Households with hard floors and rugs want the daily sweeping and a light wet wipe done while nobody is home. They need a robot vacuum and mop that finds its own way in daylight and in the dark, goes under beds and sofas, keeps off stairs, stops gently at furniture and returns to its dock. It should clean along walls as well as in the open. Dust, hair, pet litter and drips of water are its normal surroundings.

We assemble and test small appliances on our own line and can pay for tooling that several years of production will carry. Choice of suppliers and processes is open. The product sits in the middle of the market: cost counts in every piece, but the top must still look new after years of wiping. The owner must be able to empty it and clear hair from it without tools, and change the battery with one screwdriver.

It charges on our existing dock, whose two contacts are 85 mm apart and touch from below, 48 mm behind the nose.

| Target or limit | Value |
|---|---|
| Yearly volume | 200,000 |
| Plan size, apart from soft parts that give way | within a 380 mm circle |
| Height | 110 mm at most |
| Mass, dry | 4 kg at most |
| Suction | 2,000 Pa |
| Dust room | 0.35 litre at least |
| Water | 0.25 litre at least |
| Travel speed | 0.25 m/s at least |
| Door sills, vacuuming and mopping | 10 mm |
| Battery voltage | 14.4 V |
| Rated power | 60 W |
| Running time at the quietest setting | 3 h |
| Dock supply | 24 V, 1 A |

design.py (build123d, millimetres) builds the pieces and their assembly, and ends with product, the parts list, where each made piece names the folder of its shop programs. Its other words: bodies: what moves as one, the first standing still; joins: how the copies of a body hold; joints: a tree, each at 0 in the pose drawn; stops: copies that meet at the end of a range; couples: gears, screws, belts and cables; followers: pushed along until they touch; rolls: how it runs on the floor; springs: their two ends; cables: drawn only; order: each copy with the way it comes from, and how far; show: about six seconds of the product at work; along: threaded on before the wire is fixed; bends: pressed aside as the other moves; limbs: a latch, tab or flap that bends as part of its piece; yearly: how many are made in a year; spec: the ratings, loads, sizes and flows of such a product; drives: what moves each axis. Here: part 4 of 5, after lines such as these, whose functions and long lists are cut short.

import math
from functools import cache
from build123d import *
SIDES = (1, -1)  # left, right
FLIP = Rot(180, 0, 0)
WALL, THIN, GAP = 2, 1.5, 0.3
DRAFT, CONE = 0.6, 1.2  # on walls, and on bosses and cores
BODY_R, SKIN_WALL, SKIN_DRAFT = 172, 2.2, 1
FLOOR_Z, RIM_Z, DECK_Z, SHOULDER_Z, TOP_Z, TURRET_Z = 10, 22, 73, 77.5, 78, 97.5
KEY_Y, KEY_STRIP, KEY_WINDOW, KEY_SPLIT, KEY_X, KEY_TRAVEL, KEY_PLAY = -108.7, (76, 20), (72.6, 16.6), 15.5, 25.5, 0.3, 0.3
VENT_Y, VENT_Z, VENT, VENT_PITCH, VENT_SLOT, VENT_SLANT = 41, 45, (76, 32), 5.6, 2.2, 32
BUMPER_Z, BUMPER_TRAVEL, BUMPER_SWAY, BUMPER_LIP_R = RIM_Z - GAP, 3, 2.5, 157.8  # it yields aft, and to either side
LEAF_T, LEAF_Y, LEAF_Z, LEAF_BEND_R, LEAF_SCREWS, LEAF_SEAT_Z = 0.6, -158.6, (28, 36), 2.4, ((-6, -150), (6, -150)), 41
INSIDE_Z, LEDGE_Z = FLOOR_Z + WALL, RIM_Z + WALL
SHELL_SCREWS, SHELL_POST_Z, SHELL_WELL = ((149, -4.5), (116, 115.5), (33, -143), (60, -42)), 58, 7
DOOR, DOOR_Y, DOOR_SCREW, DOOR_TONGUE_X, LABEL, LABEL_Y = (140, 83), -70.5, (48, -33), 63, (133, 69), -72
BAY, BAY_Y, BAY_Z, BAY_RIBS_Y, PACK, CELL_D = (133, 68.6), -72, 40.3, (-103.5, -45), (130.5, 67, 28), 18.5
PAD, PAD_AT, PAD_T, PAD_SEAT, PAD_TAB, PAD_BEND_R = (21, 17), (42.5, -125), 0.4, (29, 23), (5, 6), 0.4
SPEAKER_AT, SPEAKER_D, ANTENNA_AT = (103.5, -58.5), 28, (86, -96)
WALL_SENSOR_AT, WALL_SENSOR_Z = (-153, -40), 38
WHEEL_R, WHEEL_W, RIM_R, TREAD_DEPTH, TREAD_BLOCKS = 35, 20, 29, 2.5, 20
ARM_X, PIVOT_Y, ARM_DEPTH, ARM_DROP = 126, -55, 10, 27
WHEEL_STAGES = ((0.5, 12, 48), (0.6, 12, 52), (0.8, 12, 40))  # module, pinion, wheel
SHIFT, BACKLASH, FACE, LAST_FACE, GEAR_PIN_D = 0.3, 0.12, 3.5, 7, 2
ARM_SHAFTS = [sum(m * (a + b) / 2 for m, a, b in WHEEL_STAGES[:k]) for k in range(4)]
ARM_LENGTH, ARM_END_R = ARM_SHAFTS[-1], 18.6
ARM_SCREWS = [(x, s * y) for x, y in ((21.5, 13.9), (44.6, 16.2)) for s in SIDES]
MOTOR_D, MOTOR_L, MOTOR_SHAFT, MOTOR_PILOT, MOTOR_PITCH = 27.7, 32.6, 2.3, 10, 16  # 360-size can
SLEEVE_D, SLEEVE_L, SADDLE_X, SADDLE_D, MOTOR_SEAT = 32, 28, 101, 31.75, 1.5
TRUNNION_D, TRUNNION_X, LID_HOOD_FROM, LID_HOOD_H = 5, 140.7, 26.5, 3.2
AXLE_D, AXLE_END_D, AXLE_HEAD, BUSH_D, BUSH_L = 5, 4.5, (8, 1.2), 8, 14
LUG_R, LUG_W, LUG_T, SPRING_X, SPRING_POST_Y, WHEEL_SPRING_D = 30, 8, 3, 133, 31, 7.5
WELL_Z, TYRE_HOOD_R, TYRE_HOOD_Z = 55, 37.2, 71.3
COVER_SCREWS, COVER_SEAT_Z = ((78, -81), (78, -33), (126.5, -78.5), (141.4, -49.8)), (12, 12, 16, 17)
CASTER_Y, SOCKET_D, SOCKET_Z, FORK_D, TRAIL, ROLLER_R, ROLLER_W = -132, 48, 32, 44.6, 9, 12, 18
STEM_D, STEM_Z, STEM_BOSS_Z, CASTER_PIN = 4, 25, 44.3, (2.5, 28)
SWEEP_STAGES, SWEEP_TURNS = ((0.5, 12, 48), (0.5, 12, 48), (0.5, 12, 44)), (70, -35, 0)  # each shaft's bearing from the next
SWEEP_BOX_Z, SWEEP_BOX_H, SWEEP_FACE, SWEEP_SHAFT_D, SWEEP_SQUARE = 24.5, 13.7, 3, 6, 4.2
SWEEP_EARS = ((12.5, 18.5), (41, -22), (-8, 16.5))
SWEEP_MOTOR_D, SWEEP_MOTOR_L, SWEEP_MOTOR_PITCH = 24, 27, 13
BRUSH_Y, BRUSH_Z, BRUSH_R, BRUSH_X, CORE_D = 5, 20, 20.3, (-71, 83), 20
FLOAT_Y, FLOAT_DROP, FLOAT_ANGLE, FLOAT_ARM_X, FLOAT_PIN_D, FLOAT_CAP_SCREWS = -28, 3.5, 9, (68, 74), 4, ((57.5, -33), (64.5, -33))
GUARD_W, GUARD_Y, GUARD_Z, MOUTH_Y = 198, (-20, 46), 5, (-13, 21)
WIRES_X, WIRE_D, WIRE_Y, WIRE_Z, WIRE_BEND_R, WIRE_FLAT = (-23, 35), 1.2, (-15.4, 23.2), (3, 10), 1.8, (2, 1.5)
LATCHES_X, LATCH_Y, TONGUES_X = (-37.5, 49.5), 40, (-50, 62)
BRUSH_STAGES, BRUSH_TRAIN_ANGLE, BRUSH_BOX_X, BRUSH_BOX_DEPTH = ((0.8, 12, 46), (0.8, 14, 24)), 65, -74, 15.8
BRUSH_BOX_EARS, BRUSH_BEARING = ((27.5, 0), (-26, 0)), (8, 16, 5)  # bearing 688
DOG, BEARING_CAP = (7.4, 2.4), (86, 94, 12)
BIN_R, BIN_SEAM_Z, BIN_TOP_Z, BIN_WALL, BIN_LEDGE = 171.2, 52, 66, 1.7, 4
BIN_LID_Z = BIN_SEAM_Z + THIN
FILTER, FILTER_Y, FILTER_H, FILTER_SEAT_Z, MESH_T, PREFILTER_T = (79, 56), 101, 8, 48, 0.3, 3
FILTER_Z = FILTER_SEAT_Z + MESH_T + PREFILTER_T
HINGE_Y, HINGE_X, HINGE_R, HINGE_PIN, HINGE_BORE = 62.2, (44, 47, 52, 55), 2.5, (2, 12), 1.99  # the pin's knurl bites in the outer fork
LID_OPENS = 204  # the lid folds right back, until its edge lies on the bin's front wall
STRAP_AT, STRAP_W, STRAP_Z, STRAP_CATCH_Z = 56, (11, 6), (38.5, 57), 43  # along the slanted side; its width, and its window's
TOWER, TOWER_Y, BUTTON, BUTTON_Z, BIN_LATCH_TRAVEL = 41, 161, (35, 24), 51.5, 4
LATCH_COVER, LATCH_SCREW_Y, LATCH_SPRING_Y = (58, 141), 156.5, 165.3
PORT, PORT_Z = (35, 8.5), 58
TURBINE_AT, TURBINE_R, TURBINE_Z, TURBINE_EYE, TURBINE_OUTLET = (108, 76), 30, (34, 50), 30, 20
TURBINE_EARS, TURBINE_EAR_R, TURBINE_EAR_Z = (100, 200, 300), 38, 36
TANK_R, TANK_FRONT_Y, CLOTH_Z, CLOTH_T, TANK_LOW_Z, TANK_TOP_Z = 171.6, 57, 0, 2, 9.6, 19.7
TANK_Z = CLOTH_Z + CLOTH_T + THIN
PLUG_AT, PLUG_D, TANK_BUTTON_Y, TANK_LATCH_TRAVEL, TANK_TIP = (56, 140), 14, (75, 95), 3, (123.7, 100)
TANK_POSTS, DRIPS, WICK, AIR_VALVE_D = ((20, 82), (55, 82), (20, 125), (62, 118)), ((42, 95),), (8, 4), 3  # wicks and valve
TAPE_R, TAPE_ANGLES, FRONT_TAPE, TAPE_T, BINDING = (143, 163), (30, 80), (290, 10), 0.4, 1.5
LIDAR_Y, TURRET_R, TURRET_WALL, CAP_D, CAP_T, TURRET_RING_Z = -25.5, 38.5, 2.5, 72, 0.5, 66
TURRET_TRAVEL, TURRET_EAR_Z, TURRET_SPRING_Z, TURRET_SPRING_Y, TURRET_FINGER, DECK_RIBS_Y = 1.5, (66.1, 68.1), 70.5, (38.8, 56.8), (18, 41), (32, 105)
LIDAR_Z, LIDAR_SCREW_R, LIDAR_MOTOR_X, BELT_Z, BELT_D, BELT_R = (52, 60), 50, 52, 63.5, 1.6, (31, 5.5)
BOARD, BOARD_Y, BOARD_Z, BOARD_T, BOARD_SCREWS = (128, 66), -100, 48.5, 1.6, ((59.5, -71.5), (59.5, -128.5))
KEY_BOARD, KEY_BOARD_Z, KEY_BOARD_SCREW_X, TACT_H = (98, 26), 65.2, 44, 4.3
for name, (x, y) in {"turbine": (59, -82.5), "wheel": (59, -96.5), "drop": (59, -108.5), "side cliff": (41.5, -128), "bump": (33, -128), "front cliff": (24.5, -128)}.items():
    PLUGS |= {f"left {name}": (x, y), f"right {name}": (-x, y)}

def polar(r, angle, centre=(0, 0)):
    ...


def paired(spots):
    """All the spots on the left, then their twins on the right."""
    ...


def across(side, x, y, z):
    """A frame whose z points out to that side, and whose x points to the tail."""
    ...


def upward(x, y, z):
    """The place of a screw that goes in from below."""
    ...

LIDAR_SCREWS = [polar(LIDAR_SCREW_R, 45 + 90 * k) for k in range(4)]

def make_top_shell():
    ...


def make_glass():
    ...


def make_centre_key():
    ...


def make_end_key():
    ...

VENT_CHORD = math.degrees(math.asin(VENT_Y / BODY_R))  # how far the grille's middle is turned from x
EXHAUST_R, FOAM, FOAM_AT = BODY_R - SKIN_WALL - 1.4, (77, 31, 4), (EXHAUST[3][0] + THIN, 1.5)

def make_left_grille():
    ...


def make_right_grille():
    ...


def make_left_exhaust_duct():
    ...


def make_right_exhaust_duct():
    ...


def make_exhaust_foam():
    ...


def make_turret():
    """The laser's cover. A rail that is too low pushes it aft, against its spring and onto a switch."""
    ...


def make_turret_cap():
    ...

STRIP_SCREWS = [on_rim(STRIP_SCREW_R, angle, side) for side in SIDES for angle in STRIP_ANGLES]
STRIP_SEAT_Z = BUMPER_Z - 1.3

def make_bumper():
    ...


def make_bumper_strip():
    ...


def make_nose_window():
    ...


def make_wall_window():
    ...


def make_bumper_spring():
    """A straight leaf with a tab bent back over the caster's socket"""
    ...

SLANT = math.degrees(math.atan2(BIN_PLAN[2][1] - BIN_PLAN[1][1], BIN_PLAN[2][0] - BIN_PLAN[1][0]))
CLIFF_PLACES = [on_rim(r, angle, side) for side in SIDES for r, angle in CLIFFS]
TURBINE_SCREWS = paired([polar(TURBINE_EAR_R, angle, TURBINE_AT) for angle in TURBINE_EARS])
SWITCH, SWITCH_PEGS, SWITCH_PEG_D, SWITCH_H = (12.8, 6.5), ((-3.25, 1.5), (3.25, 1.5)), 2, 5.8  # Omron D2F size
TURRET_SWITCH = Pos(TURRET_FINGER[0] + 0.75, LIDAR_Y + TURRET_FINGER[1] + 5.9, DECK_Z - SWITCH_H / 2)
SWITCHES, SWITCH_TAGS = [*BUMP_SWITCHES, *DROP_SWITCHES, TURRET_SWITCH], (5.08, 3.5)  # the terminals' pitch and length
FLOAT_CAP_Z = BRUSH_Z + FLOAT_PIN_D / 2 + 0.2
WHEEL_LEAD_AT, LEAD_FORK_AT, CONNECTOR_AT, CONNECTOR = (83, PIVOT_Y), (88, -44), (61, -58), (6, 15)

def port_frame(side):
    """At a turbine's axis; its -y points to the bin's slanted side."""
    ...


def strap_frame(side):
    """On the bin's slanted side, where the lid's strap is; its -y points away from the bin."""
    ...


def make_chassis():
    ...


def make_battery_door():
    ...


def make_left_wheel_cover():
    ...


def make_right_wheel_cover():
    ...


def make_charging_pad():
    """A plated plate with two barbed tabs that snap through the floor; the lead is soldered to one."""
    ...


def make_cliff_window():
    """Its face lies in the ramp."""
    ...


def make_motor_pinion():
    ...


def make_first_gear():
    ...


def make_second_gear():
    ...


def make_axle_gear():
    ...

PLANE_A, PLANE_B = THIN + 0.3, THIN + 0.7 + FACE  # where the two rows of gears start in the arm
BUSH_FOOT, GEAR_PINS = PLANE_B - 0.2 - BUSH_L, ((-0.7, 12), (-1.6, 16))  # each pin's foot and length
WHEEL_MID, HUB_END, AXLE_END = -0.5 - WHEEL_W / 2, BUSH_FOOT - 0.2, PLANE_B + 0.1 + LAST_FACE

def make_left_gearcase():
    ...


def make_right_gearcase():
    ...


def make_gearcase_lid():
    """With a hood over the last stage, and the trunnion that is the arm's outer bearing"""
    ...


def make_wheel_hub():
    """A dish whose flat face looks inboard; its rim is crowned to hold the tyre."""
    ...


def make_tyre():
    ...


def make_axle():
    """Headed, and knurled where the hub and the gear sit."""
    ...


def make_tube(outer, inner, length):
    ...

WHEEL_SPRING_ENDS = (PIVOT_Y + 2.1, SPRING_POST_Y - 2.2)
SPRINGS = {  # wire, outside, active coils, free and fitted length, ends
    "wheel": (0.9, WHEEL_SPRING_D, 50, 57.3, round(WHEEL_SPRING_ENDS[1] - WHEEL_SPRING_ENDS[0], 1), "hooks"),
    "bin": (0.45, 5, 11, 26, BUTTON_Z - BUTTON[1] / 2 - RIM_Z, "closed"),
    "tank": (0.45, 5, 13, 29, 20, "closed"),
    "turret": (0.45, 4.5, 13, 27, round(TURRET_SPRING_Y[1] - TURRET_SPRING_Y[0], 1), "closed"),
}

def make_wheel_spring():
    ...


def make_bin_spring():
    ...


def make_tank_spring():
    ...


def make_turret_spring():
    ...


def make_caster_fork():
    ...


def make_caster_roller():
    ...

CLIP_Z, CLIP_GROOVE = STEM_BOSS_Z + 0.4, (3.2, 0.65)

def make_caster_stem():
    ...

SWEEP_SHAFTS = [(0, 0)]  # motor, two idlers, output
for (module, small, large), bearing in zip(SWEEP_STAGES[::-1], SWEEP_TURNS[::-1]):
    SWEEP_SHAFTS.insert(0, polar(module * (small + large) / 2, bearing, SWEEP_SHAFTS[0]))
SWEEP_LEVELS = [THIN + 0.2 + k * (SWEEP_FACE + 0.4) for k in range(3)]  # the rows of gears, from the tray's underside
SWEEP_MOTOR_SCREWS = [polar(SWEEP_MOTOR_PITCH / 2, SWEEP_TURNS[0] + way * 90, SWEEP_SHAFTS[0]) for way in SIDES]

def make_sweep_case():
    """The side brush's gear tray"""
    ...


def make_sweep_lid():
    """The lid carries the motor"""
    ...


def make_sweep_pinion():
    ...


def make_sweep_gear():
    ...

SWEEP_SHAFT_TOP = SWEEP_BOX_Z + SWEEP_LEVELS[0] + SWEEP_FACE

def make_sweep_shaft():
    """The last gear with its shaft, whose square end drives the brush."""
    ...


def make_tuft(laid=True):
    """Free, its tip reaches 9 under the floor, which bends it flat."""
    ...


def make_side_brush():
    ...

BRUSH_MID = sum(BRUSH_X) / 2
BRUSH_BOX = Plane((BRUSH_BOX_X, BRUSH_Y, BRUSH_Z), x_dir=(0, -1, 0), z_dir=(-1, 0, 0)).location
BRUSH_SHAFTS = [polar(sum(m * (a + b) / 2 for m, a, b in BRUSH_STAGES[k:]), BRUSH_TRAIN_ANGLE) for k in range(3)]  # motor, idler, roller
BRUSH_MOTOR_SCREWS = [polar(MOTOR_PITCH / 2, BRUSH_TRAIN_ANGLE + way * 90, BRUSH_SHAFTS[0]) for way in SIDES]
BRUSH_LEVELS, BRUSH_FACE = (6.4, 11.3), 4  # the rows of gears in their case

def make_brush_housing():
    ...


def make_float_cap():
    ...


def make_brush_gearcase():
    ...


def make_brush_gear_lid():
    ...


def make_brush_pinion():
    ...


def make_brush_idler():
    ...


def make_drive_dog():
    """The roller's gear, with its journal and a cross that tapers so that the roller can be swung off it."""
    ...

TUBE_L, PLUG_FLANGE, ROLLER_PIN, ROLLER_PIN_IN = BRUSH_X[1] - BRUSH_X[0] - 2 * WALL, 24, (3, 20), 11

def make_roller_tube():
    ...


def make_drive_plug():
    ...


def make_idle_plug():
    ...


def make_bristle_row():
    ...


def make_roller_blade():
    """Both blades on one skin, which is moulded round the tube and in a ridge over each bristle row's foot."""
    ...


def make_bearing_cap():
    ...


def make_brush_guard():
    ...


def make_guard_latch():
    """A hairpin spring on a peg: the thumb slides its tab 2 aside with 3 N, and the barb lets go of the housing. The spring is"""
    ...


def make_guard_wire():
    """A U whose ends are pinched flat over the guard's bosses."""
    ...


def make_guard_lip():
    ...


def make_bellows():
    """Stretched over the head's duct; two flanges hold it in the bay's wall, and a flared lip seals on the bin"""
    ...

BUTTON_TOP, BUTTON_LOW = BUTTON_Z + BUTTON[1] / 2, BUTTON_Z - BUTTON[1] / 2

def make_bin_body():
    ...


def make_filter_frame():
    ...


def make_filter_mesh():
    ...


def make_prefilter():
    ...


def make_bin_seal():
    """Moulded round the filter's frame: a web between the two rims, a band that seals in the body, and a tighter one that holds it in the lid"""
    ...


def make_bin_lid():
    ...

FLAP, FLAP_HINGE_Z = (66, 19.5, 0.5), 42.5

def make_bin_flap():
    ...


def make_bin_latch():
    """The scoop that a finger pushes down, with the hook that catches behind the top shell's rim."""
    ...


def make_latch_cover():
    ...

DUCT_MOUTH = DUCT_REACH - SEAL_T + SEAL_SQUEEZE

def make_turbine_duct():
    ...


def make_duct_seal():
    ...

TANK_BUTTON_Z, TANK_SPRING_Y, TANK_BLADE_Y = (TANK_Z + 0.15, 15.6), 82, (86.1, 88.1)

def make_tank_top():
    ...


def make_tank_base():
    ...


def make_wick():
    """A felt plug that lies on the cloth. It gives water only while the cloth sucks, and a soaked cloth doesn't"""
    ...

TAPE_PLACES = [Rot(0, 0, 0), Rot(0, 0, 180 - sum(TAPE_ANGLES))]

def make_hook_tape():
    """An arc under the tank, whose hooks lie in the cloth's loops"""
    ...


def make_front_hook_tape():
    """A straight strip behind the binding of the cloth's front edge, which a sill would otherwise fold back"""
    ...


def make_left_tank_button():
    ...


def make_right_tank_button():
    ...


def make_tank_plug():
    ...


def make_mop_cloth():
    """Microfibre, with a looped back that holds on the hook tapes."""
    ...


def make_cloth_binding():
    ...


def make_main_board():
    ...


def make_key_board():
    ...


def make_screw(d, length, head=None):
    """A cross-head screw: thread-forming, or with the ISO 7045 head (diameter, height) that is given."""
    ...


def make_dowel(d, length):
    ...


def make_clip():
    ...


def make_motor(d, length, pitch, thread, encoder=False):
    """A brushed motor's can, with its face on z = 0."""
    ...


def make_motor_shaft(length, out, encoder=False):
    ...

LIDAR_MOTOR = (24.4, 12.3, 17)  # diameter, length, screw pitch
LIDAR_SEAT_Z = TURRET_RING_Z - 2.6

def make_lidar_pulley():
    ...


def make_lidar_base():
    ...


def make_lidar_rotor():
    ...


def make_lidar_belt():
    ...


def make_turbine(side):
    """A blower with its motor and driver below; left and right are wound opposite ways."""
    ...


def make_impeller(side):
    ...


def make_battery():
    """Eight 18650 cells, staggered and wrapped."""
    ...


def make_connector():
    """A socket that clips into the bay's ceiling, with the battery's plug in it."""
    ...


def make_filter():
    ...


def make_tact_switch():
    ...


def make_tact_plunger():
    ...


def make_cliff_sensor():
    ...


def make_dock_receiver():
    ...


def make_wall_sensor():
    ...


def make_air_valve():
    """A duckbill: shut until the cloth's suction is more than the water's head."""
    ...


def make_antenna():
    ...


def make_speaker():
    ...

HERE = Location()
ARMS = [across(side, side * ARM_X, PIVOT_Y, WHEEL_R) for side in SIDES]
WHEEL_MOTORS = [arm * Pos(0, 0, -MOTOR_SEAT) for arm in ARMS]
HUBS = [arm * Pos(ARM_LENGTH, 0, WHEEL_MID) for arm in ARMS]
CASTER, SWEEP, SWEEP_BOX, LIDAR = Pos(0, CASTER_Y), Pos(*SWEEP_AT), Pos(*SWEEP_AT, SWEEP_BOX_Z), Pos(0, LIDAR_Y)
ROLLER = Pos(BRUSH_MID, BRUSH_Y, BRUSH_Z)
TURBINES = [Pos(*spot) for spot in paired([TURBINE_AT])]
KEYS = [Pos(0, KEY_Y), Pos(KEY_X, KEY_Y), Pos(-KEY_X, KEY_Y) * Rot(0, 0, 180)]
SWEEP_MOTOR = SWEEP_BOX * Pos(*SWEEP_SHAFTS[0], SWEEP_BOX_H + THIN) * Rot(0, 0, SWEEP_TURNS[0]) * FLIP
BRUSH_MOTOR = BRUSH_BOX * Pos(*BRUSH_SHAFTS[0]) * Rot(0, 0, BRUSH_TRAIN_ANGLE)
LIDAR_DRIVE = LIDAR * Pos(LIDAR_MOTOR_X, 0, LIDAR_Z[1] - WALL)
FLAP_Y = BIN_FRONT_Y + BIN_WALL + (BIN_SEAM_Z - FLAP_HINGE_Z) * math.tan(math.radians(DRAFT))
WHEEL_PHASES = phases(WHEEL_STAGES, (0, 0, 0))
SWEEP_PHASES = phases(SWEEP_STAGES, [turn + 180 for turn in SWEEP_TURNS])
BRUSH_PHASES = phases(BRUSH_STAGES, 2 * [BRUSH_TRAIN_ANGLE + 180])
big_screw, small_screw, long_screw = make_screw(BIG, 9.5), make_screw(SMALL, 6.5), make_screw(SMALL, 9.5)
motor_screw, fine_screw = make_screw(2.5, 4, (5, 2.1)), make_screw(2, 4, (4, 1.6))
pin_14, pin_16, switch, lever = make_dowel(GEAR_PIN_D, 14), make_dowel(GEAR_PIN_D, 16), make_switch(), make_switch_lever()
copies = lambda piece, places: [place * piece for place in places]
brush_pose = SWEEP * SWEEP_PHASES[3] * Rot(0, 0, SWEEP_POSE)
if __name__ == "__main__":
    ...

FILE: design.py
    dog_pose = BRUSH_BOX * BRUSH_PHASES[2]
    assembly = Compound(children=[
        HERE * make_chassis(),  # Chassis-1
        HERE * make_top_shell(),  # Top shell-1
        Pos(0, 0, DECK_Z + WALL) * make_glass(),  # Glass-1
        *copies(big_screw, [upward(x, y, SHELL_POST_Z - WALL) for x, y in paired(SHELL_SCREWS)]),  # Shell screw
        HERE * make_left_grille(),  # Left grille-1
        HERE * make_right_grille(),  # Right grille-1
        Rot(0, 0, VENT_CHORD) * make_left_exhaust_duct(),  # Left exhaust duct-1
        Rot(0, 0, -VENT_CHORD) * make_right_exhaust_duct(),  # Right exhaust duct-1
        *copies(make_exhaust_foam(), [Rot(0, 0, side * VENT_CHORD) * across(side, side * FOAM_AT[0], FOAM_AT[1], VENT_Z) for side in SIDES]),  # Exhaust foam
        KEYS[0] * make_centre_key(),  # Centre key-1
        *copies(make_end_key(), KEYS[1:]),  # End key
        Pos(0, KEY_Y, KEY_BOARD_Z) * make_key_board(),  # Key board-1
        *copies(make_tact_switch(), [key * Pos(0, 0, KEY_BOARD_Z + BOARD_T) for key in KEYS]),  # Key switch
        *copies(make_tact_plunger(), [key * Pos(0, 0, KEY_BOARD_Z + BOARD_T) for key in KEYS]),  # Key plunger
        *copies(small_screw, [upward(x, y, KEY_BOARD_Z) for x, y in paired([(KEY_BOARD_SCREW_X, KEY_Y)])]),  # Key board screw
        LIDAR * make_turret(),  # Turret-1
        LIDAR * Pos(0, 0, TURRET_Z - CAP_T) * make_turret_cap(),  # Turret cap-1
        LIDAR * Pos(0, TURRET_SPRING_Y[0], TURRET_SPRING_Z) * Rot(-90, 0, 0) * make_turret_spring(),  # Turret spring-1
        LIDAR * make_lidar_base(),  # Lidar base-1
        LIDAR * make_lidar_rotor(),  # Lidar rotor-1
        LIDAR_DRIVE * make_motor(*LIDAR_MOTOR, 2),  # Lidar motor-1
        LIDAR_DRIVE * make_lidar_pulley(),  # Lidar motor pulley-1
        LIDAR * Pos(0, 0, BELT_Z) * make_lidar_belt(),  # Lidar belt-1
        *copies(fine_screw, [LIDAR_DRIVE * Pos(0, way * LIDAR_MOTOR[2] / 2, WALL) for way in SIDES]),  # Lidar motor screw
        *copies(long_screw, [LIDAR * upward(x, y, LIDAR_SEAT_Z) for x, y in LIDAR_SCREWS]),  # Lidar screw

        HERE * make_bumper(),  # Bumper-1
        HERE * make_bumper_strip(),  # Bumper strip-1
        *copies(long_screw, [place * upward(0, 0, STRIP_SEAT_Z) for place in STRIP_SCREWS]),  # Strip screw
        HERE * make_nose_window(),  # Nose window-1
        HERE * make_wall_window(),  # Wall window-1
        HERE * make_bumper_spring(),  # Bumper spring-1
        Pos(0, LEAF_SCREWS[0][1], LEAF_SEAT_Z + LEAF_T) * make_dock_receiver(),  # Dock receiver-1
        *copies(long_screw, [Pos(x, y, LEAF_SEAT_Z + LEAF_T + BOARD_T) for x, y in LEAF_SCREWS]),  # Nose screw
        Pos(*WALL_SENSOR_AT, WALL_SENSOR_Z) * make_wall_sensor(),  # Wall sensor-1
        Pos(*WALL_SENSOR_AT, WALL_SENSOR_Z + BOARD_T) * small_screw,  # Wall sensor screw-1
        *copies(switch, SWITCHES),  # Microswitch
        *copies(lever, SWITCHES),  # Switch lever
        *copies(make_cliff_window(), CLIFF_PLACES),  # Cliff window
        *copies(make_cliff_sensor(), CLIFF_PLACES),  # Cliff sensor
        *copies(make_charging_pad(), [Pos(x, y, FLOOR_Z + 0.5 - PAD_T) for x, y in paired([PAD_AT])]),  # Charging pad
        Pos(*SPEAKER_AT, WELL_Z + WALL + 3.5) * FLIP * make_speaker(),  # Speaker-1
        Pos(*ANTENNA_AT, INSIDE_Z) * make_antenna(),  # Antenna-1
        Pos(0, BAY_Y, INSIDE_Z) * make_battery(),  # Battery-1
        Pos(*CONNECTOR_AT, BAY_Z) * make_connector(),  # Battery connector-1
        HERE * make_battery_door(),  # Battery door-1
        *copies(small_screw, [upward(x, y, INSIDE_Z) for x, y in paired([DOOR_SCREW])]),  # Door screw
        Pos(0, BOARD_Y, BOARD_Z) * make_main_board(),  # Main board-1
        *copies(small_screw, [Pos(x, y, BOARD_Z + BOARD_T) for x, y in paired(BOARD_SCREWS)]),  # Board screw

        ARMS[0] * make_left_gearcase(),  # Left gearcase-1
        ARMS[1] * make_right_gearcase(),  # Right gearcase-1
        *copies(make_gearcase_lid(), [arm * Pos(0, 0, ARM_DEPTH) for arm in ARMS]),  # Gearcase lid
        *copies(small_screw, [arm * Pos(x, y, ARM_DEPTH + WALL) for arm in ARMS for x, y in ARM_SCREWS[:2]]),  # Gearcase screw
        *copies(long_screw, [arm * Pos(x, y, ARM_DEPTH + LID_HOOD_H + WALL) for arm in ARMS for x, y in ARM_SCREWS[2:]]),  # Gearcase hood screw
        *copies(make_motor(MOTOR_D, MOTOR_L, MOTOR_PITCH, 2.5, True), WHEEL_MOTORS),  # Wheel motor
        *copies(make_motor_shaft(MOTOR_L, PLANE_B + FACE + MOTOR_SEAT, True), WHEEL_MOTORS),  # Wheel motor shaft
        *copies(make_screw(2.5, 6, (5, 2.1)), [arm * Pos(0, way * MOTOR_PITCH / 2, THIN) for arm in ARMS for way in SIDES]),  # Wheel motor screw
        *copies(make_motor_pinion(), [arm * Pos(0, 0, PLANE_B - 0.2) for arm in ARMS]),  # Wheel pinion
        *copies(make_first_gear(), [arm * Pos(ARM_SHAFTS[1], 0, PLANE_B + FACE) * WHEEL_PHASES[1] * FLIP for arm in ARMS]),  # First gear
        *copies(make_second_gear(), [arm * Pos(ARM_SHAFTS[2], 0, PLANE_A) * WHEEL_PHASES[2] for arm in ARMS]),  # Second gear
        *copies(make_axle_gear(), [arm * Pos(ARM_LENGTH, 0, AXLE_END) * WHEEL_PHASES[3] * FLIP for arm in ARMS]),  # Axle gear
        *copies(make_dowel(GEAR_PIN_D, GEAR_PINS[0][1]), [arm * Pos(ARM_SHAFTS[1], 0, GEAR_PINS[0][0]) for arm in ARMS]),  # Gear pin
        *copies(make_dowel(GEAR_PIN_D, GEAR_PINS[1][1]), [arm * Pos(ARM_SHAFTS[2], 0, GEAR_PINS[1][0]) for arm in ARMS]),  # Second gear pin
        *copies(make_tube(BUSH_D, AXLE_D + 0.05, BUSH_L), [arm * Pos(ARM_LENGTH, 0, BUSH_FOOT) for arm in ARMS]),  # Axle bush
        *copies(make_axle(), [hub * Pos(0, 0, -WHEEL_W / 2) for hub in HUBS]),  # Axle
        *copies(make_wheel_hub(), HUBS),  # Wheel hub
        *copies(make_tyre(), HUBS),  # Tyre
        *copies(make_wheel_spring(), [Pos(side * SPRING_X, WHEEL_SPRING_ENDS[0], WHEEL_R + LUG_R) * Rot(-90, 0, 0) for side in SIDES]),  # Wheel spring
        HERE * make_left_wheel_cover(),  # Left wheel cover-1
        HERE * make_right_wheel_cover(),  # Right wheel cover-1
        *copies(small_screw, [upward(x, y, z) for (x, y), z in zip(paired(COVER_SCREWS), 2 * COVER_SEAT_Z)]),  # Cover screw

        CASTER * make_caster_fork(),  # Caster fork-1
        CASTER * across(1, 0, TRAIL, ROLLER_R) * make_caster_roller(),  # Caster roller-1
        CASTER * across(1, -CASTER_PIN[1] / 2, TRAIL, ROLLER_R) * make_dowel(*CASTER_PIN),  # Caster pin-1
        CASTER * make_caster_stem(),  # Caster stem-1
        CASTER * Pos(0, 0, CLIP_Z) * make_clip(),  # Stem clip-1

        SWEEP_BOX * make_sweep_case(),  # Side brush gearcase-1
        SWEEP_BOX * Pos(0, 0, SWEEP_BOX_H) * make_sweep_lid(),  # Side brush gear lid-1
        *copies(big_screw, [SWEEP_BOX * Pos(x, y, WALL) for x, y in SWEEP_EARS]),  # Side drive screw
        SWEEP_MOTOR * make_motor(SWEEP_MOTOR_D, SWEEP_MOTOR_L, SWEEP_MOTOR_PITCH, 2),  # Side brush motor-1
        SWEEP_MOTOR * make_motor_shaft(SWEEP_MOTOR_L, 7.2),  # Side brush motor shaft-1
        *copies(fine_screw, [SWEEP_BOX * upward(x, y, SWEEP_BOX_H) for x, y in SWEEP_MOTOR_SCREWS]),  # Side motor screw
        SWEEP_BOX * Pos(*SWEEP_SHAFTS[0], SWEEP_LEVELS[2] + SWEEP_FACE + 0.8) * FLIP * make_sweep_pinion(),  # Side brush pinion-1
        *copies(make_sweep_gear(), [SWEEP_BOX * Pos(*SWEEP_SHAFTS[k], SWEEP_LEVELS[3 - k] + SWEEP_FACE) * SWEEP_PHASES[k] * FLIP for k in (1, 2)]),  # Side brush gear
        *copies(pin_14, [SWEEP_BOX * Pos(x, y, -1.2) for x, y in SWEEP_SHAFTS[1:3]]),  # Side gear pin
        brush_pose * Pos(0, 0, SWEEP_SHAFT_TOP) * FLIP * make_sweep_shaft(),  # Side brush shaft-1
        brush_pose * make_side_brush(),  # Side brush-1
        *copies(make_tuft(), [brush_pose * Rot(0, 0, 120 * k) for k in range(3)]),  # Tuft

        HERE * make_brush_housing(),  # Brush housing-1
        *copies(make_float_cap(), [Pos(side * (FLOAT_CAP_SCREWS[0][0] + FLOAT_CAP_SCREWS[1][0]) / 2, FLOAT_CAP_SCREWS[0][1], FLOAT_CAP_Z) for side in SIDES]),  # Pivot cap
        *copies(small_screw, [Pos(x, y, FLOAT_CAP_Z + WALL) for x, y in paired(FLOAT_CAP_SCREWS)]),  # Pivot cap screw
        BRUSH_BOX * make_brush_gearcase(),  # Roller gearcase-1
        BRUSH_BOX * Pos(0, 0, BRUSH_BOX_DEPTH) * make_brush_gear_lid(),  # Roller gear lid-1
        *copies(small_screw, [BRUSH_BOX * Pos(x, y, THIN) for x, y in BRUSH_BOX_EARS]),  # Roller drive screw
        BRUSH_MOTOR * make_motor(MOTOR_D, MOTOR_L, MOTOR_PITCH, 2.5),  # Roller motor-1
        BRUSH_MOTOR * make_motor_shaft(MOTOR_L, BRUSH_LEVELS[1] + BRUSH_FACE),  # Roller motor shaft-1
        *copies(motor_screw, [BRUSH_BOX * Pos(x, y, THIN) for x, y in BRUSH_MOTOR_SCREWS]),  # Roller motor screw
        BRUSH_BOX * Pos(*BRUSH_SHAFTS[0], BRUSH_LEVELS[1] - 0.3) * make_brush_pinion(),  # Roller pinion-1
        BRUSH_BOX * Pos(*BRUSH_SHAFTS[1], BRUSH_LEVELS[1] + BRUSH_FACE) * BRUSH_PHASES[1] * FLIP * make_brush_idler(),  # Roller idler-1
        BRUSH_BOX * Pos(*BRUSH_SHAFTS[1], 1) * pin_16,  # Idler pin-1
        BRUSH_BOX * Pos(0, 0, 1) * make_tube(BRUSH_BEARING[1], 11, BRUSH_BEARING[2]),  # Bearing outer ring-1
        BRUSH_BOX * Pos(0, 0, 1) * make_tube(10.6, BRUSH_BEARING[0], BRUSH_BEARING[2]),  # Bearing inner ring-1
        dog_pose * Pos(0, 0, BRUSH_LEVELS[0] + BRUSH_FACE) * FLIP * make_drive_dog(),  # Drive dog-1
        across(1, BRUSH_X[0] + WALL, BRUSH_Y, BRUSH_Z) * make_roller_tube(),  # Roller tube-1
        dog_pose * Pos(0, 0, BRUSH_BOX_X - BRUSH_X[0]) * FLIP * make_drive_plug(),  # Drive plug-1
        across(-1, BRUSH_X[1], BRUSH_Y, BRUSH_Z) * make_idle_plug(),  # Idle plug-1
        across(1, BRUSH_X[1] - ROLLER_PIN_IN, BRUSH_Y, BRUSH_Z) * make_dowel(*ROLLER_PIN),  # Roller pin-1
        across(1, BEARING_CAP[0], BRUSH_Y, BRUSH_Z) * make_bearing_cap(),  # Bearing cap-1
        ROLLER * Rot(35, 0, 0) * make_roller_blade(),  # Roller blade-1
        *copies(make_bristle_row(), [ROLLER * Rot(angle, 0, 0) for angle in (125, 305)]),  # Bristle row
        HERE * make_brush_guard(),  # Brush guard-1
        *copies(make_guard_latch(), [Pos(x, LATCH_Y) * Rot(0, 0, 180 * (x < 0)) * Rot(90, 0, 0) for x in LATCHES_X]),  # Guard latch
        *copies(make_guard_wire(), [Pos(x, 0) for x in WIRES_X]),  # Guard wire
        Pos(BRUSH_MID, WIRE_Y[1] - 1.2, GUARD_Z) * make_guard_lip(),  # Guard lip-1
        HERE * make_bellows(),  # Bellows-1

        TURBINES[0] * make_turbine(1),  # Left turbine-1
        TURBINES[1] * make_turbine(-1),  # Right turbine-1
        TURBINES[0] * make_impeller(1),  # Left impeller-1
        TURBINES[1] * make_impeller(-1),  # Right impeller-1
        *copies(big_screw, [Pos(x, y, TURBINE_EAR_Z + 2.5) for x, y in TURBINE_SCREWS]),  # Turbine screw
        *copies(make_turbine_duct(), [port_frame(side) for side in SIDES]),  # Turbine duct
        *copies(make_duct_seal(), [port_frame(side) * Pos(0, -DUCT_MOUTH, PORT_Z) * Rot(90, 0, 0) for side in SIDES]),  # Duct seal

        HERE * make_bin_body(),  # Bin body-1
        HERE * make_filter_frame(),  # Filter frame-1
        HERE * make_bin_seal(),  # Bin seal-1
        Pos(0, FILTER_Y, FILTER_SEAT_Z) * make_filter_mesh(),  # Filter mesh-1
        Pos(0, FILTER_Y, FILTER_SEAT_Z + MESH_T) * make_prefilter(),  # Prefilter-1
        Pos(0, FILTER_Y, FILTER_Z) * make_filter(),  # Filter-1
        HERE * make_bin_lid(),  # Bin lid-1
        *copies(make_dowel(*HINGE_PIN), [across(side, side * (HINGE_X[0] - 0.5), HINGE_Y, BIN_SEAM_Z) for side in SIDES]),  # Hinge pin
        Pos(0, FLAP_Y + FLAP[2], FLAP_HINGE_Z) * Rot(90 + DRAFT, 0, 0) * make_bin_flap(),  # Inlet flap-1
        HERE * make_bin_latch(),  # Bin latch-1
        Pos(0, LATCH_SPRING_Y, RIM_Z) * make_bin_spring(),  # Bin spring-1
        HERE * make_latch_cover(),  # Latch cover-1
        upward(0, LATCH_SCREW_Y, RIM_Z - 0.1) * small_screw,  # Latch cover screw-1

        HERE * make_tank_top(),  # Tank top-1
        HERE * make_tank_base(),  # Tank base-1
        HERE * make_left_tank_button(),  # Left tank button-1
        HERE * make_right_tank_button(),  # Right tank button-1
        *copies(make_tank_spring(), [across(side, side * TANK_TIP[0], TANK_SPRING_Y, TANK_Z + 2.6) for side in SIDES]),  # Tank spring
        Pos(*PLUG_AT, TANK_TOP_Z) * Rot(0, 0, -22) * make_tank_plug(),  # Tank plug-1
        Pos(*PLUG_AT, TANK_TOP_Z + 1.4) * make_air_valve(),  # Air valve-1
        *copies(make_wick(), [Pos(x, y, TANK_Z - THIN) for x, y in paired(DRIPS)]),  # Wick
        *copies(make_hook_tape(), [place * Pos(0, 0, TANK_Z - THIN - TAPE_T) for place in TAPE_PLACES]),  # Hook tape
        Pos(0, 0, TANK_Z - THIN - TAPE_T) * make_front_hook_tape(),  # Front hook tape-1
        Pos(0, 0, CLOTH_Z) * make_mop_cloth(),  # Mop cloth-1
        Pos(0, 0, CLOTH_Z) * make_cloth_binding(),  # Cloth binding-1
    ])


# ---------------------------------------------------------------- product

def made(name, material, finish, **more):
    return {name: {"folder": more.pop("folder", name.lower().replace(" ", "_")), "material": material, "finish": finish, **more}}


def bought(names, what, **more):
    return {name: {"bought": what, **more} for name in names.split(", ")}


def tapped(pitch_circle, d, pitch):
    return [{"male": False, "d": d, "pitch": pitch, "from": [0, way * pitch_circle / 2, 0], "to": [0, way * pitch_circle / 2, -3.5]} for way in SIDES]


def each(name, *numbers):
    return [f"{name}-{n}" for n in (range(1, numbers[0] + 1) if len(numbers) == 1 else range(numbers[0], numbers[1] + 1))]


def spot(place, x=0, y=0, z=0):
    return [round(v, 3) for v in (place * Pos(x, y, z)).position]


def hinge(name, on, at, axis, **more):
    return {"name": name, "type": "hinge", "on": on, "moves": name, "at": at, "axis": axis, **more}


def slide(name, on, at, axis, travel, **more):
    return {"name": name, "type": "slide", "on": on, "moves": name, "at": at, "axis": axis, "range": [0, travel], **more}


def put(names, way=None, travel=30, **more):
    return {"put": [names] if isinstance(names, str) else names, **({"from": list(way), "travel": travel} if way else {}), **more}


def group(name, *steps):
    return {"group": name, "steps": list(steps)}


def geared(follows, drive, stage, follower, driver):
    return {"follows": follows, "drive": drive, "ratio": -stage[2] / stage[1], "between": [follower, driver]}


BLACK, GLOSS, BLUE, SMOKE, AQUA, NATURAL = "#1b1b1d plastic", "#0c0c0e plastic", "#3540b8 plastic", "#1f3560 clear plastic", "#2f6fe0 clear plastic", "#e8e4d8 plastic"
POM, UP, DOWN, X, AFT, FORE = "acetal (POM)", (0, 0, 1), (0, 0, -1), (1, 0, 0), (0, 1, 0), (0, -1, 0)
BIN_OUT, STRAP_BEND = 230, 6
HANDS = (("left", 1, 1), ("right", -1, 2))  # name, side, number of the copies

pieces = (

    made("Chassis", "ABS", BLACK) | made("Top shell", "ABS", BLACK) | made("Bumper", "ABS", BLACK) | made("Bumper strip", "ABS", BLACK)
    | made("Left grille", "ABS", BLACK) | made("Right grille", "ABS", BLACK) | made("Left exhaust duct", "ABS", BLACK) | made("Right exhaust duct", "ABS", BLACK) | made("Exhaust foam", "foam", "black foam")
    | made("Centre key", "PC", "#26262a plastic") | made("End key", "PC", "#26262a plastic")
    | made("Turret", "PC-ABS", BLACK) | made("Turret cap", "aluminium 5052-H32", "#3a3a3e anodised aluminium") | made("Turret spring", "stainless steel 304", "stainless steel")
    | made("Nose window", "PC", GLOSS) | made("Wall window", "PC", GLOSS) | made("Cliff window", "PC", "clear")
    | made("Bumper spring", "stainless spring steel 301", "stainless steel", flexible=True) | made("Charging pad", "brass C260", "nickel")
    | made("Battery door", "ABS", BLACK) | made("Left wheel cover", "ABS", BLACK) | made("Right wheel cover", "ABS", BLACK)
    | made("Main board", "FR4", "green") | made("Key board", "FR4", "green")
    | made("Left gearcase", POM, BLACK) | made("Right gearcase", POM, BLACK) | made("Gearcase lid", "ABS", BLACK)
    | made("Wheel pinion", POM, NATURAL, folder="motor_pinion") | made("Side brush pinion", POM, NATURAL)
    | made("First gear", "PA6", NATURAL) | made("Second gear", POM, NATURAL) | made("Axle gear", "PA6", NATURAL)
    | made("Axle", "cold-heading steel C10C", "zinc steel") | made("Wheel hub", "ABS", BLACK) | made("Tyre", "TPE", "#202022 rubber")
    | made("Wheel spring", "spring steel", "steel") | made("Bin spring", "stainless steel 304", "stainless steel") | made("Tank spring", "stainless steel 304", "stainless steel")
    | made("Caster fork", "PA6", BLACK) | made("Caster roller", POM, BLACK) | made("Caster stem", "cold-heading steel C10C", "zinc steel")
    | made("Side brush gearcase", POM, "#8a8c90 plastic") | made("Side brush gear lid", POM, "#8a8c90 plastic") | made("Side brush gear", POM, NATURAL)
    | made("Side brush shaft", "PA6", NATURAL) | made("Side brush", "TPU", BLUE)
    | made("Brush housing", "ABS", BLACK) | made("Pivot cap", POM, NATURAL) | made("Roller gearcase", POM, BLACK) | made("Roller gear lid", POM, BLACK)
    | made("Roller pinion", POM, NATURAL) | made("Roller idler", "PA6", NATURAL) | made("Drive dog", POM, NATURAL)
    | made("Roller tube", "ABS", BLUE) | made("Drive plug", "ABS", BLUE) | made("Idle plug", "ABS", BLUE) | made("Roller blade", "TPE", BLUE) | made("Bearing cap", POM, BLACK)
    | made("Brush guard", "ABS", BLACK) | made("Guard latch", POM, BLUE) | made("Guard wire", "stainless steel 304", "stainless steel", set=True) | made("Guard lip", "rubber EPDM", "black rubber")
    | made("Bellows", "silicone", "#55575a rubber") | made("Turbine duct", "ABS", BLACK) | made("Duct seal", "foam", "black foam")
    | made("Bin body", "PC", SMOKE) | made("Bin lid", "PC", SMOKE) | made("Filter frame", "ABS", "#182342 plastic") | made("Bin seal", "TPE", "#3540b8 rubber") | made("Inlet flap", "rubber EPDM", "black rubber")
    | made("Bin latch", POM, BLUE) | made("Latch cover", "PC", SMOKE) | made("Filter mesh", "fabric", "white fabric") | made("Prefilter", "foam", "#8a97a8 foam")
    | made("Tank top", "PC", AQUA) | made("Tank base", "PC", AQUA) | made("Left tank button", POM, BLUE) | made("Right tank button", POM, BLUE)
    | made("Tank plug", "silicone", BLUE) | made("Wick", "felt", "white felt") | made("Hook tape", "fabric", "white fabric") | made("Front hook tape", "fabric", "white fabric") | made("Mop cloth", "fabric", "#6f8296 fabric")

    | bought("Shell screw, Side drive screw, Turbine screw", "TAPPING 2.9x9.5", finish="blackened steel")
    | bought("Key board screw, Wall sensor screw, Door screw, Board screw, Gearcase screw, Cover screw, Pivot cap screw, Roller drive screw, Latch cover screw", "TAPPING 2.2x6.5", finish="blackened steel")
    | bought("Lidar screw, Nose screw, Strip screw, Gearcase hood screw", "TAPPING 2.2x9.5", finish="blackened steel")
    # The motors' screws go in with thread locker
    | bought("Wheel motor screw", "ISO7045 M2.5x6") | bought("Roller motor screw", "ISO7045 M2.5x4") | bought("Lidar motor screw, Side motor screw", "ISO7045 M2x4")
    | bought("Gear pin", "ISO2338 2x12") | bought("Side gear pin", "ISO2338 2x14") | bought("Idler pin, Second gear pin", "ISO2338 2x16")
    | bought("Caster pin", "steel pin 2.5 x 28, knurled at one end", material="stainless steel 420", finish="steel", grams=1.1)
    | bought("Hinge pin", "steel pin 2 x 12, knurled at one end", material="stainless steel 420", finish="steel", grams=0.3)
    | bought("Roller pin", "steel pin 3 x 20, knurled at one end", material="stainless steel 420", finish="steel", grams=1.1)
    | bought("Stem clip", "DIN6799 3.2") | bought("Bearing outer ring, Bearing inner ring", "BEARING 688")
    | bought("Axle bush", "oil-filled sintered bronze bush 5 x 8 x 14", material="sintered bronze", finish="bronze", grams=2.8)
    | bought("Glass", "tempered glass disc 305 x 3, black on its back", material="glass", finish="#131316 gloss paint", grams=495)
    | bought("Battery", "lithium-ion battery of 8 cells, 4S2P, 14.4 V 5200 mAh with protection board and thermistor", finish="#2b62b8 plastic", grams=400)
    | bought("Battery connector", "panel-mount socket and plug, 5 ways, 12 A", material="PA6", finish=NATURAL, grams=1.5)
    | bought("Wheel motor", "brushed DC motor RS-360 14.4 V 8 W with Hall encoder, knurled shaft", finish="zinc steel", grams=68, threads=tapped(MOTOR_PITCH, 2.5, 0.45))
    | bought("Wheel motor shaft", "brushed DC motor RS-360 14.4 V 8 W with Hall encoder, knurled shaft", finish="steel", grams=4)
    | bought("Roller motor", "brushed DC motor RS-365 14.4 V 15 W, knurled shaft", finish="zinc steel", grams=72, threads=tapped(MOTOR_PITCH, 2.5, 0.45))
    | bought("Roller motor shaft", "brushed DC motor RS-365 14.4 V 15 W, knurled shaft", finish="steel", grams=1.6)
    | bought("Side brush motor", "brushed DC motor RC-260 14.4 V 2 W, knurled shaft", finish="zinc steel", grams=33, threads=tapped(SWEEP_MOTOR_PITCH, 2, 0.4))
    | bought("Side brush motor shaft", "brushed DC motor RC-260 14.4 V 2 W, knurled shaft", finish="steel", grams=1.1)
    | bought("Lidar motor", "brushed DC motor RF-300 5 V 0.5 W with pulley", finish="zinc steel", grams=21, threads=tapped(LIDAR_MOTOR[2], 2, 0.4))
    | bought("Lidar motor pulley", "brushed DC motor RF-300 5 V 0.5 W with pulley", finish=NATURAL, grams=1)
    | bought("Lidar base", "triangulating lidar unit 5 V 1.5 W", finish=BLACK, grams=75) | bought("Lidar rotor", "triangulating lidar unit 5 V 1.5 W", finish=GLOSS, grams=70)
    | bought("Lidar belt", "round rubber belt 1.6 x 215, stretched to 231", material="rubber", finish="black rubber", grams=0.6)
    | bought("Left turbine", "brushless blower motor 14.4 V 22 W 2000 Pa with driver, clockwise", finish=BLACK, grams=115)
    | bought("Left impeller", "brushless blower motor 14.4 V 22 W 2000 Pa with driver, clockwise", finish=NATURAL, grams=30)
    | bought("Right turbine", "brushless blower motor 14.4 V 22 W 2000 Pa with driver, anticlockwise", finish=BLACK, grams=115)
    | bought("Right impeller", "brushless blower motor 14.4 V 22 W 2000 Pa with driver, anticlockwise", finish=NATURAL, grams=30)
    | bought("Microswitch", "subminiature lever microswitch 30 V 0.1 A", finish=BLACK, grams=0.7)
    | bought("Switch lever", "subminiature lever microswitch 30 V 0.1 A", material="stainless spring steel 301", finish="stainless steel", grams=0.13)
    | bought("Key switch, Key plunger", "tact switch 6 x 6 x 4.3, 12 V 50 mA", finish=BLACK, grams=0.15)
    | bought("Cliff sensor", "infrared reflex sensor module 3.3 V", finish="#3c3c44 plastic", grams=1.5)
    | bought("Wall sensor", "infrared distance sensor module 3.3 V", finish=BLACK, grams=2) | bought("Dock receiver", "infrared receiver module 38 kHz 3.3 V", finish=BLACK, grams=3)
    | bought("Speaker", "loudspeaker 28 mm 8 ohm 1 W", finish=BLACK, grams=7) | bought("Antenna", "self-adhesive 2.4 GHz antenna with U.FL lead", finish=BLACK, grams=0.2)
    | bought("Filter", "pleated HEPA filter 79 x 56 x 8 with a 1 mm foam edge", material="felt", finish="white felt", grams=9)
    | bought("Tuft", "nylon bristle tuft 35 mm", material="PA6", finish="black plastic", grams=0.4, flexible=True)
    | bought("Bristle row", "nylon bristle strip 144 mm on a woven foot", material="PA6", finish="black plastic", grams=3)
    | bought("Air valve", "silicone duckbill valve 3 mm, opens at 3 mbar", material="silicone", finish="#3540b8 rubber", grams=0.05)
    | bought("Cloth binding", "polyester bias binding 12 mm", material="fabric", finish="#30363f fabric", grams=1.5)
)

bodies = {
    "frame": ["Chassis-1"],
    "bumper": ["Bumper-1", "Bumper strip-1", "Nose window-1", "Wall window-1", *each("Strip screw", 8)],
    "caster": ["Caster fork-1", "Caster pin-1", "Caster stem-1", "Stem clip-1"], "caster roller": ["Caster roller-1"],
    "side brush": ["Side brush shaft-1", "Side brush-1", *each("Tuft", 3)],
    "side second gear": ["Side brush gear-2"], "side first gear": ["Side brush gear-1"], "side brush rotor": ["Side brush motor shaft-1", "Side brush pinion-1"],
    "brush head": ["Brush housing-1", "Roller gearcase-1", "Roller gear lid-1", "Roller motor-1", "Idler pin-1", "Bearing outer ring-1", "Bearing cap-1", "Brush guard-1", "Guard lip-1",
                   *(copy for name in ("Roller drive screw", "Roller motor screw", "Guard latch", "Guard wire") for copy in each(name, 2))],
    "roller": ["Drive dog-1", "Bearing inner ring-1", "Roller tube-1", "Drive plug-1", "Idle plug-1", "Roller pin-1", "Roller blade-1", *each("Bristle row", 2)],
    "roller idler": ["Roller idler-1"], "roller rotor": ["Roller motor shaft-1", "Roller pinion-1"],
    "lidar": ["Lidar rotor-1"], "lidar motor": ["Lidar motor pulley-1"], "turret": ["Turret-1", "Turret cap-1"], "turret lever": ["Switch lever-5"],
    "bin": ["Bin body-1", "Inlet flap-1", "Latch cover-1", "Latch cover screw-1", "Bin spring-1", *each("Hinge pin", 2)], "bin latch": ["Bin latch-1"],
    "bin lid": ["Bin lid-1", "Filter frame-1", "Bin seal-1", "Filter mesh-1", "Prefilter-1", "Filter-1"],
    "tank": ["Tank top-1", "Tank base-1", "Tank plug-1", "Air valve-1", "Front hook tape-1", *(copy for name in ("Tank spring", "Wick", "Hook tape") for copy in each(name, 2))],
    "mop cloth": ["Mop cloth-1", "Cloth binding-1"],
}
joins = [
    ["Glass-1", "Top shell-1", "glue"],  # the glass is bonded with an elastic MS polymer adhesive, in the top shell's channel only
    ["Turret cap-1", "Turret-1", "glue"], ["Nose window-1", "Bumper-1", "glue"], ["Wall window-1", "Bumper-1", "glue"], ["Speaker-1", "Chassis-1", "glue"], ["Antenna-1", "Chassis-1", "glue"],
    *([copy, "Chassis-1", "glue"] for copy in each("Cliff window", 4)), *([copy, "Chassis-1", "snap"] for copy in (*each("Microswitch", 4), "Battery connector-1")), ["Microswitch-5", "Top shell-1", "snap"],
    *([copy, "Key board-1", "solder"] for copy in each("Key switch", 3)),
    ["Caster stem-1", "Caster fork-1", "press"], ["Caster pin-1", "Caster fork-1", "press"],
    ["Side brush gear lid-1", "Side brush gearcase-1", "weld"], ["Side brush pinion-1", "Side brush motor shaft-1", "press"], ["Side brush-1", "Side brush shaft-1", "snap"], *([copy, "Side brush-1", "overmould"] for copy in each("Tuft", 3)),
    ["Roller gear lid-1", "Roller gearcase-1", "weld"], ["Roller pinion-1", "Roller motor shaft-1", "press"], ["Idler pin-1", "Roller gearcase-1", "press"],
    ["Bearing outer ring-1", "Roller gearcase-1", "press"], ["Drive dog-1", "Bearing inner ring-1", "press"],
    ["Drive plug-1", "Roller tube-1", "glue"], ["Idle plug-1", "Roller tube-1", "glue"], ["Roller pin-1", "Idle plug-1", "overmould"],
    ["Guard lip-1", "Brush guard-1", "glue"], ["Roller blade-1", "Roller tube-1", "overmould"],
    ["Bin seal-1", "Filter frame-1", "overmould"], ["Filter mesh-1", "Filter frame-1", "glue"], ["Bin lid-1", "Bin seal-1", "press"], ["Inlet flap-1", "Bin body-1", "glue"],
    ["Tank base-1", "Tank top-1", "weld"], ["Front hook tape-1", "Tank base-1", "glue"], ["Tank plug-1", "Tank top-1", "press"], ["Air valve-1", "Tank plug-1", "press"],
    ["Cloth binding-1", "Mop cloth-1", "sew"],
]
joints = [
    slide("bumper", "frame", [0, -BODY_R, VENT_Z], AFT, BUMPER_TRAVEL),  # a knock on one side also shifts it sideways, and trips that side's switch alone
    hinge("caster", "frame", spot(CASTER, z=SOCKET_Z), UP), hinge("caster roller", "caster", spot(CASTER, 0, TRAIL, ROLLER_R), X),
    *(hinge(name, "frame", spot(SWEEP_BOX, *shaft, 5), UP) for name, shaft in zip(("side brush rotor", "side first gear", "side second gear", "side brush"), SWEEP_SHAFTS)),
    hinge("brush head", "frame", [0, FLOAT_Y, BRUSH_Z], X, range=[-FLOAT_DROP, FLOAT_ANGLE], holds_by="load", lifted=True),  # at 0 it rides on the floor
    *(hinge(name, "brush head", spot(BRUSH_BOX, *shaft, 4), X) for name, shaft in zip(("roller rotor", "roller idler", "roller"), BRUSH_SHAFTS)),
    hinge("lidar", "frame", spot(LIDAR, z=BELT_Z), UP), hinge("lidar motor", "frame", spot(LIDAR_DRIVE), UP),
    slide("turret", "frame", spot(LIDAR, z=TURRET_EAR_Z[1]), AFT, TURRET_TRAVEL),
    hinge("turret lever", "frame", spot(TURRET_SWITCH, -5.65, -SWITCH[1] / 2), UP, range=[0, 19], holds_by=["Switch lever-5", "Microswitch-5"]),
    slide("bin", "frame", [0, FILTER_Y, VENT_Z], AFT, BIN_OUT, comes_out=True, after={"bin latch": BIN_LATCH_TRAVEL}),
    slide("bin latch", "bin", [0, LATCH_SPRING_Y, BUTTON_Z], DOWN, BIN_LATCH_TRAVEL),
    hinge("bin lid", "bin", [0, HINGE_Y, BIN_SEAM_Z], X, range=[0, LID_OPENS], holds_by=["Bin lid-1", "Bin body-1"], lifted=True,
          after={"bin latch": BIN_LATCH_TRAVEL, "bin": BIN_OUT} | {f"{hand} strap": STRAP_BEND for hand, _, _ in HANDS}),
    slide("mop cloth", "tank", [0, FILTER_Y, CLOTH_Z], DOWN, 10, loose=True),  # it peels off the hook tapes for washing
    slide("tank", "frame", [0, FILTER_Y, TANK_LOW_Z], AFT, 120, comes_out=True, after={f"{hand} tank button": TANK_LATCH_TRAVEL for hand, _, _ in HANDS}),
]
stops = [
    {"joint": "bumper", "at": 0, "between": ["Bumper strip-1", "Chassis-1"]}, {"joint": "bumper", "at": BUMPER_TRAVEL, "between": ["Bumper-1", "Chassis-1"]},
    *({"joint": "turret", "at": at, "between": ["Turret-1", "Top shell-1"]} for at in (0, TURRET_TRAVEL)),
    *({"joint": "bin lid", "at": at, "between": [copy, "Bin body-1"]} for at, copy in ((0, "Bin seal-1"), (LID_OPENS, "Bin lid-1"))),
    {"joint": "brush head", "at": -FLOAT_DROP, "between": ["Brush housing-1", "Chassis-1"]}, {"joint": "brush head", "at": FLOAT_ANGLE, "between": ["Brush housing-1", "Top shell-1"]},
    {"joint": "bin", "at": 0, "between": ["Bin body-1", "Chassis-1"]}, {"joint": "tank", "at": 0, "between": ["Tank top-1", "Chassis-1"]},
    {"joint": "bin latch", "at": 0, "between": ["Bin latch-1", "Bin body-1"]}, {"joint": "bin latch", "at": BIN_LATCH_TRAVEL, "between": ["Bin latch-1", "Latch cover-1"]},
]
couples = [
    geared("side second gear", "side brush", SWEEP_STAGES[2], "Side brush gear-2", "Side brush shaft-1"),
    geared("side first gear", "side second gear", SWEEP_STAGES[1], "Side brush gear-1", "Side brush gear-2"),
    geared("side brush rotor", "side first gear", SWEEP_STAGES[0], "Side brush pinion-1", "Side brush gear-1"),
    geared("roller idler", "roller", BRUSH_STAGES[1], "Roller idler-1", "Drive dog-1"),
    geared("roller rotor", "roller idler", BRUSH_STAGES[0], "Roller pinion-1", "Roller idler-1"),
    {"follows": "lidar motor", "drive": "lidar", "between": ["Lidar motor pulley-1", "Lidar rotor-1"], "belt": "Lidar belt-1"},
]
drives = [
    {"joint": "side brush", "by": ["Side brush motor-1", "Side brush motor shaft-1"], "rated": 0.04, "peak": 0.2, "speed": 900},
    {"joint": "roller", "by": ["Roller motor-1", "Roller motor shaft-1"], "rated": 0.06, "peak": 0.25, "speed": 7800},
    {"joint": "lidar", "by": ["Lidar motor-1", "Lidar motor pulley-1"], "rated": 0.002, "peak": 0.008, "speed": 1800},
]
springs = [{"copy": "Bin spring-1", "from": ["bin", [0, LATCH_SPRING_Y, RIM_Z]], "to": ["bin latch", [0, LATCH_SPRING_Y, BUTTON_LOW]]},
           {"copy": "Turret spring-1", "from": ["frame", spot(LIDAR, 0, TURRET_SPRING_Y[1], TURRET_SPRING_Z)], "to": ["turret", spot(LIDAR, 0, TURRET_SPRING_Y[0], TURRET_SPRING_Z)]}]
bends = [["Bumper spring-1", "Bumper-1"], ["Bellows-1", "Brush housing-1"], ["Bellows-1", "Brush guard-1"], ["Bellows-1", "Guard latch-1"]]  # the bellows' cuff is also bonded to the duct
followers = [{"joint": "turret lever", "between": ["Switch lever-5", "Turret-1"], "toward": -1}]
limbs = [{"name": "inlet flap", "of": "Inlet flap-1", "box": [[-40, -20, -1], [40, -0.5, 2]], "at": [0, round(FLAP_Y + FLAP[2] / 2, 2), FLAP_HINGE_Z - 0.5], "axis": [1, 0, 0], "range": [0, 60]}]
modules = []

for n, (name, key) in enumerate((("start key", "Centre key-1"), ("dock key", "End key-1"), ("spot key", "End key-2")), 1):
    bodies[name] = [key, f"Key plunger-{n}"]  # the key lies loose on its plunger, and alone has the play upward
    joints.append(slide(name, "frame", spot(KEYS[n - 1], z=DECK_Z), DOWN, KEY_TRAVEL, range=[-KEY_PLAY, KEY_TRAVEL], holds_by=[f"Key plunger-{n}", f"Key switch-{n}"]))
    stops += [{"joint": name, "at": -KEY_PLAY, "between": [key, "Top shell-1"]}, {"joint": name, "at": KEY_TRAVEL, "between": [f"Key plunger-{n}", f"Key switch-{n}"]}]

for hand, side, n in HANDS:
    Hand, arm, out, inward = hand.title(), f"{hand} arm", (side, 0, 0), (-side, 0, 0)
    case, button = f"{Hand} gearcase-1", f"{Hand} tank button-1"
    pins, motor_screws = [f"Gear pin-{n}", f"Second gear pin-{n}"], each("Wheel motor screw", 2 * n - 1, 2 * n)
    lid_screws, exhaust = [*each("Gearcase screw", 2 * n - 1, 2 * n), *each("Gearcase hood screw", 2 * n - 1, 2 * n)], f"{Hand} exhaust duct-1"
    train = [f"{hand} {name}" for name in ("rotor", "first gear", "second gear", "wheel")]
    gears = [f"{name}-{n}" for name in ("Wheel pinion", "First gear", "Second gear", "Axle gear")]
    bodies |= {arm: [case, f"Gearcase lid-{n}", f"Wheel motor-{n}", f"Axle bush-{n}", *pins, *lid_screws, *motor_screws],
               train[0]: [gears[0], f"Wheel motor shaft-{n}"], train[1]: [gears[1]], train[2]: [gears[2]], train[3]: [gears[3], f"Axle-{n}", f"Wheel hub-{n}", f"Tyre-{n}"],
               f"{hand} turbine": [f"{Hand} impeller-1"], f"{hand} tank button": [button]}
    joins += [*([copy, case, "press"] for copy in (*pins, f"Axle bush-{n}")), [gears[0], f"Wheel motor shaft-{n}", "press"], [gears[3], f"Axle-{n}", "press"],
              [f"Wheel hub-{n}", f"Axle-{n}", "press"], [f"Tyre-{n}", f"Wheel hub-{n}", "overmould"],
              [f"{Hand} grille-1", "Top shell-1", "glue"], [exhaust, f"{Hand} turbine-1", "glue"], [f"Exhaust foam-{n}", exhaust, "glue"], [f"Charging pad-{n}", "Chassis-1", "snap"],
              [f"Turbine duct-{n}", f"{Hand} turbine-1", "glue"], [f"Duct seal-{n}", f"Turbine duct-{n}", "glue"], [f"Side gear pin-{n}", "Side brush gearcase-1", "press"],
              [f"Bristle row-{n}", "Roller blade-1", "overmould"], [f"Hinge pin-{n}", "Bin body-1", "press"], [f"Wick-{n}", "Tank base-1", "press"], [f"Hook tape-{n}", "Tank base-1", "glue"],
              [f"Guard wire-{n}", "Brush guard-1", "stake"], [f"Guard latch-{n}", "Brush guard-1", "press"], [f"Guard latch-{n}", "Brush housing-1", "snap"]]
    joints += [hinge(arm, "frame", spot(ARMS[n - 1], z=-SLEEVE_L / 2), (-1, 0, 0), range=[0, ARM_DROP], lifted=True),
               *(hinge(name, arm, spot(ARMS[n - 1], x, 0, PLANE_A), X) for name, x in zip(train, ARM_SHAFTS)),
               hinge(f"{hand} turbine", "frame", spot(TURBINES[n - 1], z=TURBINE_Z[0]), (0, 0, -side)),
               slide(f"{hand} tank button", "tank", [side * 146, TANK_SPRING_Y, TANK_LOW_Z], inward, TANK_LATCH_TRAVEL)]
    stops += [*({"joint": arm, "at": at, "between": [case, "Chassis-1"]} for at in (0, ARM_DROP)),
              *({"joint": f"{hand} tank button", "at": at, "between": [button, "Tank top-1"]} for at in (0, TANK_LATCH_TRAVEL))]
    couples += [geared(train[k], train[k + 1], WHEEL_STAGES[k], gears[k], gears[k + 1]) for k in (2, 1, 0)]
    drives += [{"joint": train[3], "by": [f"Wheel motor-{n}", f"Wheel motor shaft-{n}"], "rated": 0.25, "peak": 0.8, "speed": 490},
               {"joint": f"{hand} turbine", "by": [f"{Hand} turbine-1", f"{Hand} impeller-1"], "rated": 0.008, "peak": 0.016, "speed": 108000}]
    springs += [{"copy": f"Wheel spring-{n}", "from": [arm, [side * SPRING_X, WHEEL_SPRING_ENDS[0], WHEEL_R + LUG_R]], "to": ["frame", [side * SPRING_X, WHEEL_SPRING_ENDS[1], WHEEL_R + LUG_R]]},
                {"copy": f"Tank spring-{n}", "from": ["tank", [side * TANK_TIP[0], TANK_SPRING_Y, TANK_Z + 2.6]], "to": [f"{hand} tank button", [side * (TANK_TIP[0] + SPRINGS["tank"][4]), TANK_SPRING_Y, TANK_Z + 2.6]]}]
    x, y, _ = spot(strap_frame(side), y=-1)
    limbs.append({"name": f"{hand} strap", "of": "Bin lid-1", "box": [[x - 10, y - 10, STRAP_Z[0] - 1], [x + 10, y + 10, BIN_LID_Z - 0.1]], "at": [x, y, BIN_LID_Z],
                  "axis": [round(v, 3) for v in polar(-1, side * SLANT)] + [0], "range": [0, STRAP_BEND]})
    for name, k, presser, way in ((f"{hand} bump lever", n, "Bumper-1", -side), (f"{hand} drop lever", n + 2, case, side)):
        bodies[name] = [f"Switch lever-{k}"]
        joints.append(hinge(name, "frame", spot(SWITCHES[k - 1], -5.65, -SWITCH[1] / 2), (0, 0, way), range=[0, 19], holds_by=[f"Switch lever-{k}", f"Microswitch-{k}"]))
        followers.append({"joint": name, "between": [f"Switch lever-{k}", presser], "toward": -1})
    modules += [
        group(f"{hand} wheel", put(f"Wheel hub-{n}"), put(f"Tyre-{n}", in_place="poured"), put(f"Axle-{n}", inward, 40)),
        group(f"{hand} module", put(case), put([*pins, f"Axle bush-{n}"], out), put([f"Wheel motor-{n}", f"Wheel motor shaft-{n}"], inward, 45), put(motor_screws, out), put(gears[0], out),
              put(f"@{hand} wheel", inward, 40), put(gears[2], out), put(gears[3], out), put(gears[1], out), put(f"Gearcase lid-{n}", out), put(lid_screws, out)),
        put(f"@{hand} module", DOWN, 70), put(f"{Hand} wheel cover-1", DOWN), put(each("Cover screw", 4 * n - 3, 4 * n), DOWN), put(f"Wheel spring-{n}", UP),
        group(f"{hand} blower", put([f"{Hand} turbine-1", f"{Hand} impeller-1"]), put(f"Turbine duct-{n}", UP), put(f"Duct seal-{n}", polar(1, 90 + side * SLANT) + (0,), 10),
              put(exhaust, polar(1, side * TURBINE_OUTLET - 90) + (0,), 25), put(f"Exhaust foam-{n}", polar(side, side * VENT_CHORD) + (0,), 15)),
        put(f"@{hand} blower", UP, 60), put(each("Turbine screw", 3 * n - 2, 3 * n), UP, 40)]

robot = [
    put("Chassis-1"), put(each("Charging pad", 2), DOWN, 15), put("Battery connector-1", DOWN, 45), put(["Speaker-1", "Antenna-1"], UP, 40),
    *(step for n in range(1, 5) for step in (group(f"cliff {n}", put(f"Cliff window-{n}"), put(f"Cliff sensor-{n}", UP)), put(f"@cliff {n}", DOWN, 20), put([f"Microswitch-{n}", f"Switch lever-{n}"], UP))),
    put("Bumper spring-1", UP), put(["Dock receiver-1", "Wall sensor-1"], UP), put([*each("Nose screw", 2), "Wall sensor screw-1"], UP),
    group("caster", put("Caster fork-1"), put("Caster stem-1", DOWN, 40), put("Caster roller-1", DOWN), put("Caster pin-1", X, 40)),
    put("@caster", DOWN, 40), put("Stem clip-1", FORE, 8),
    *modules,
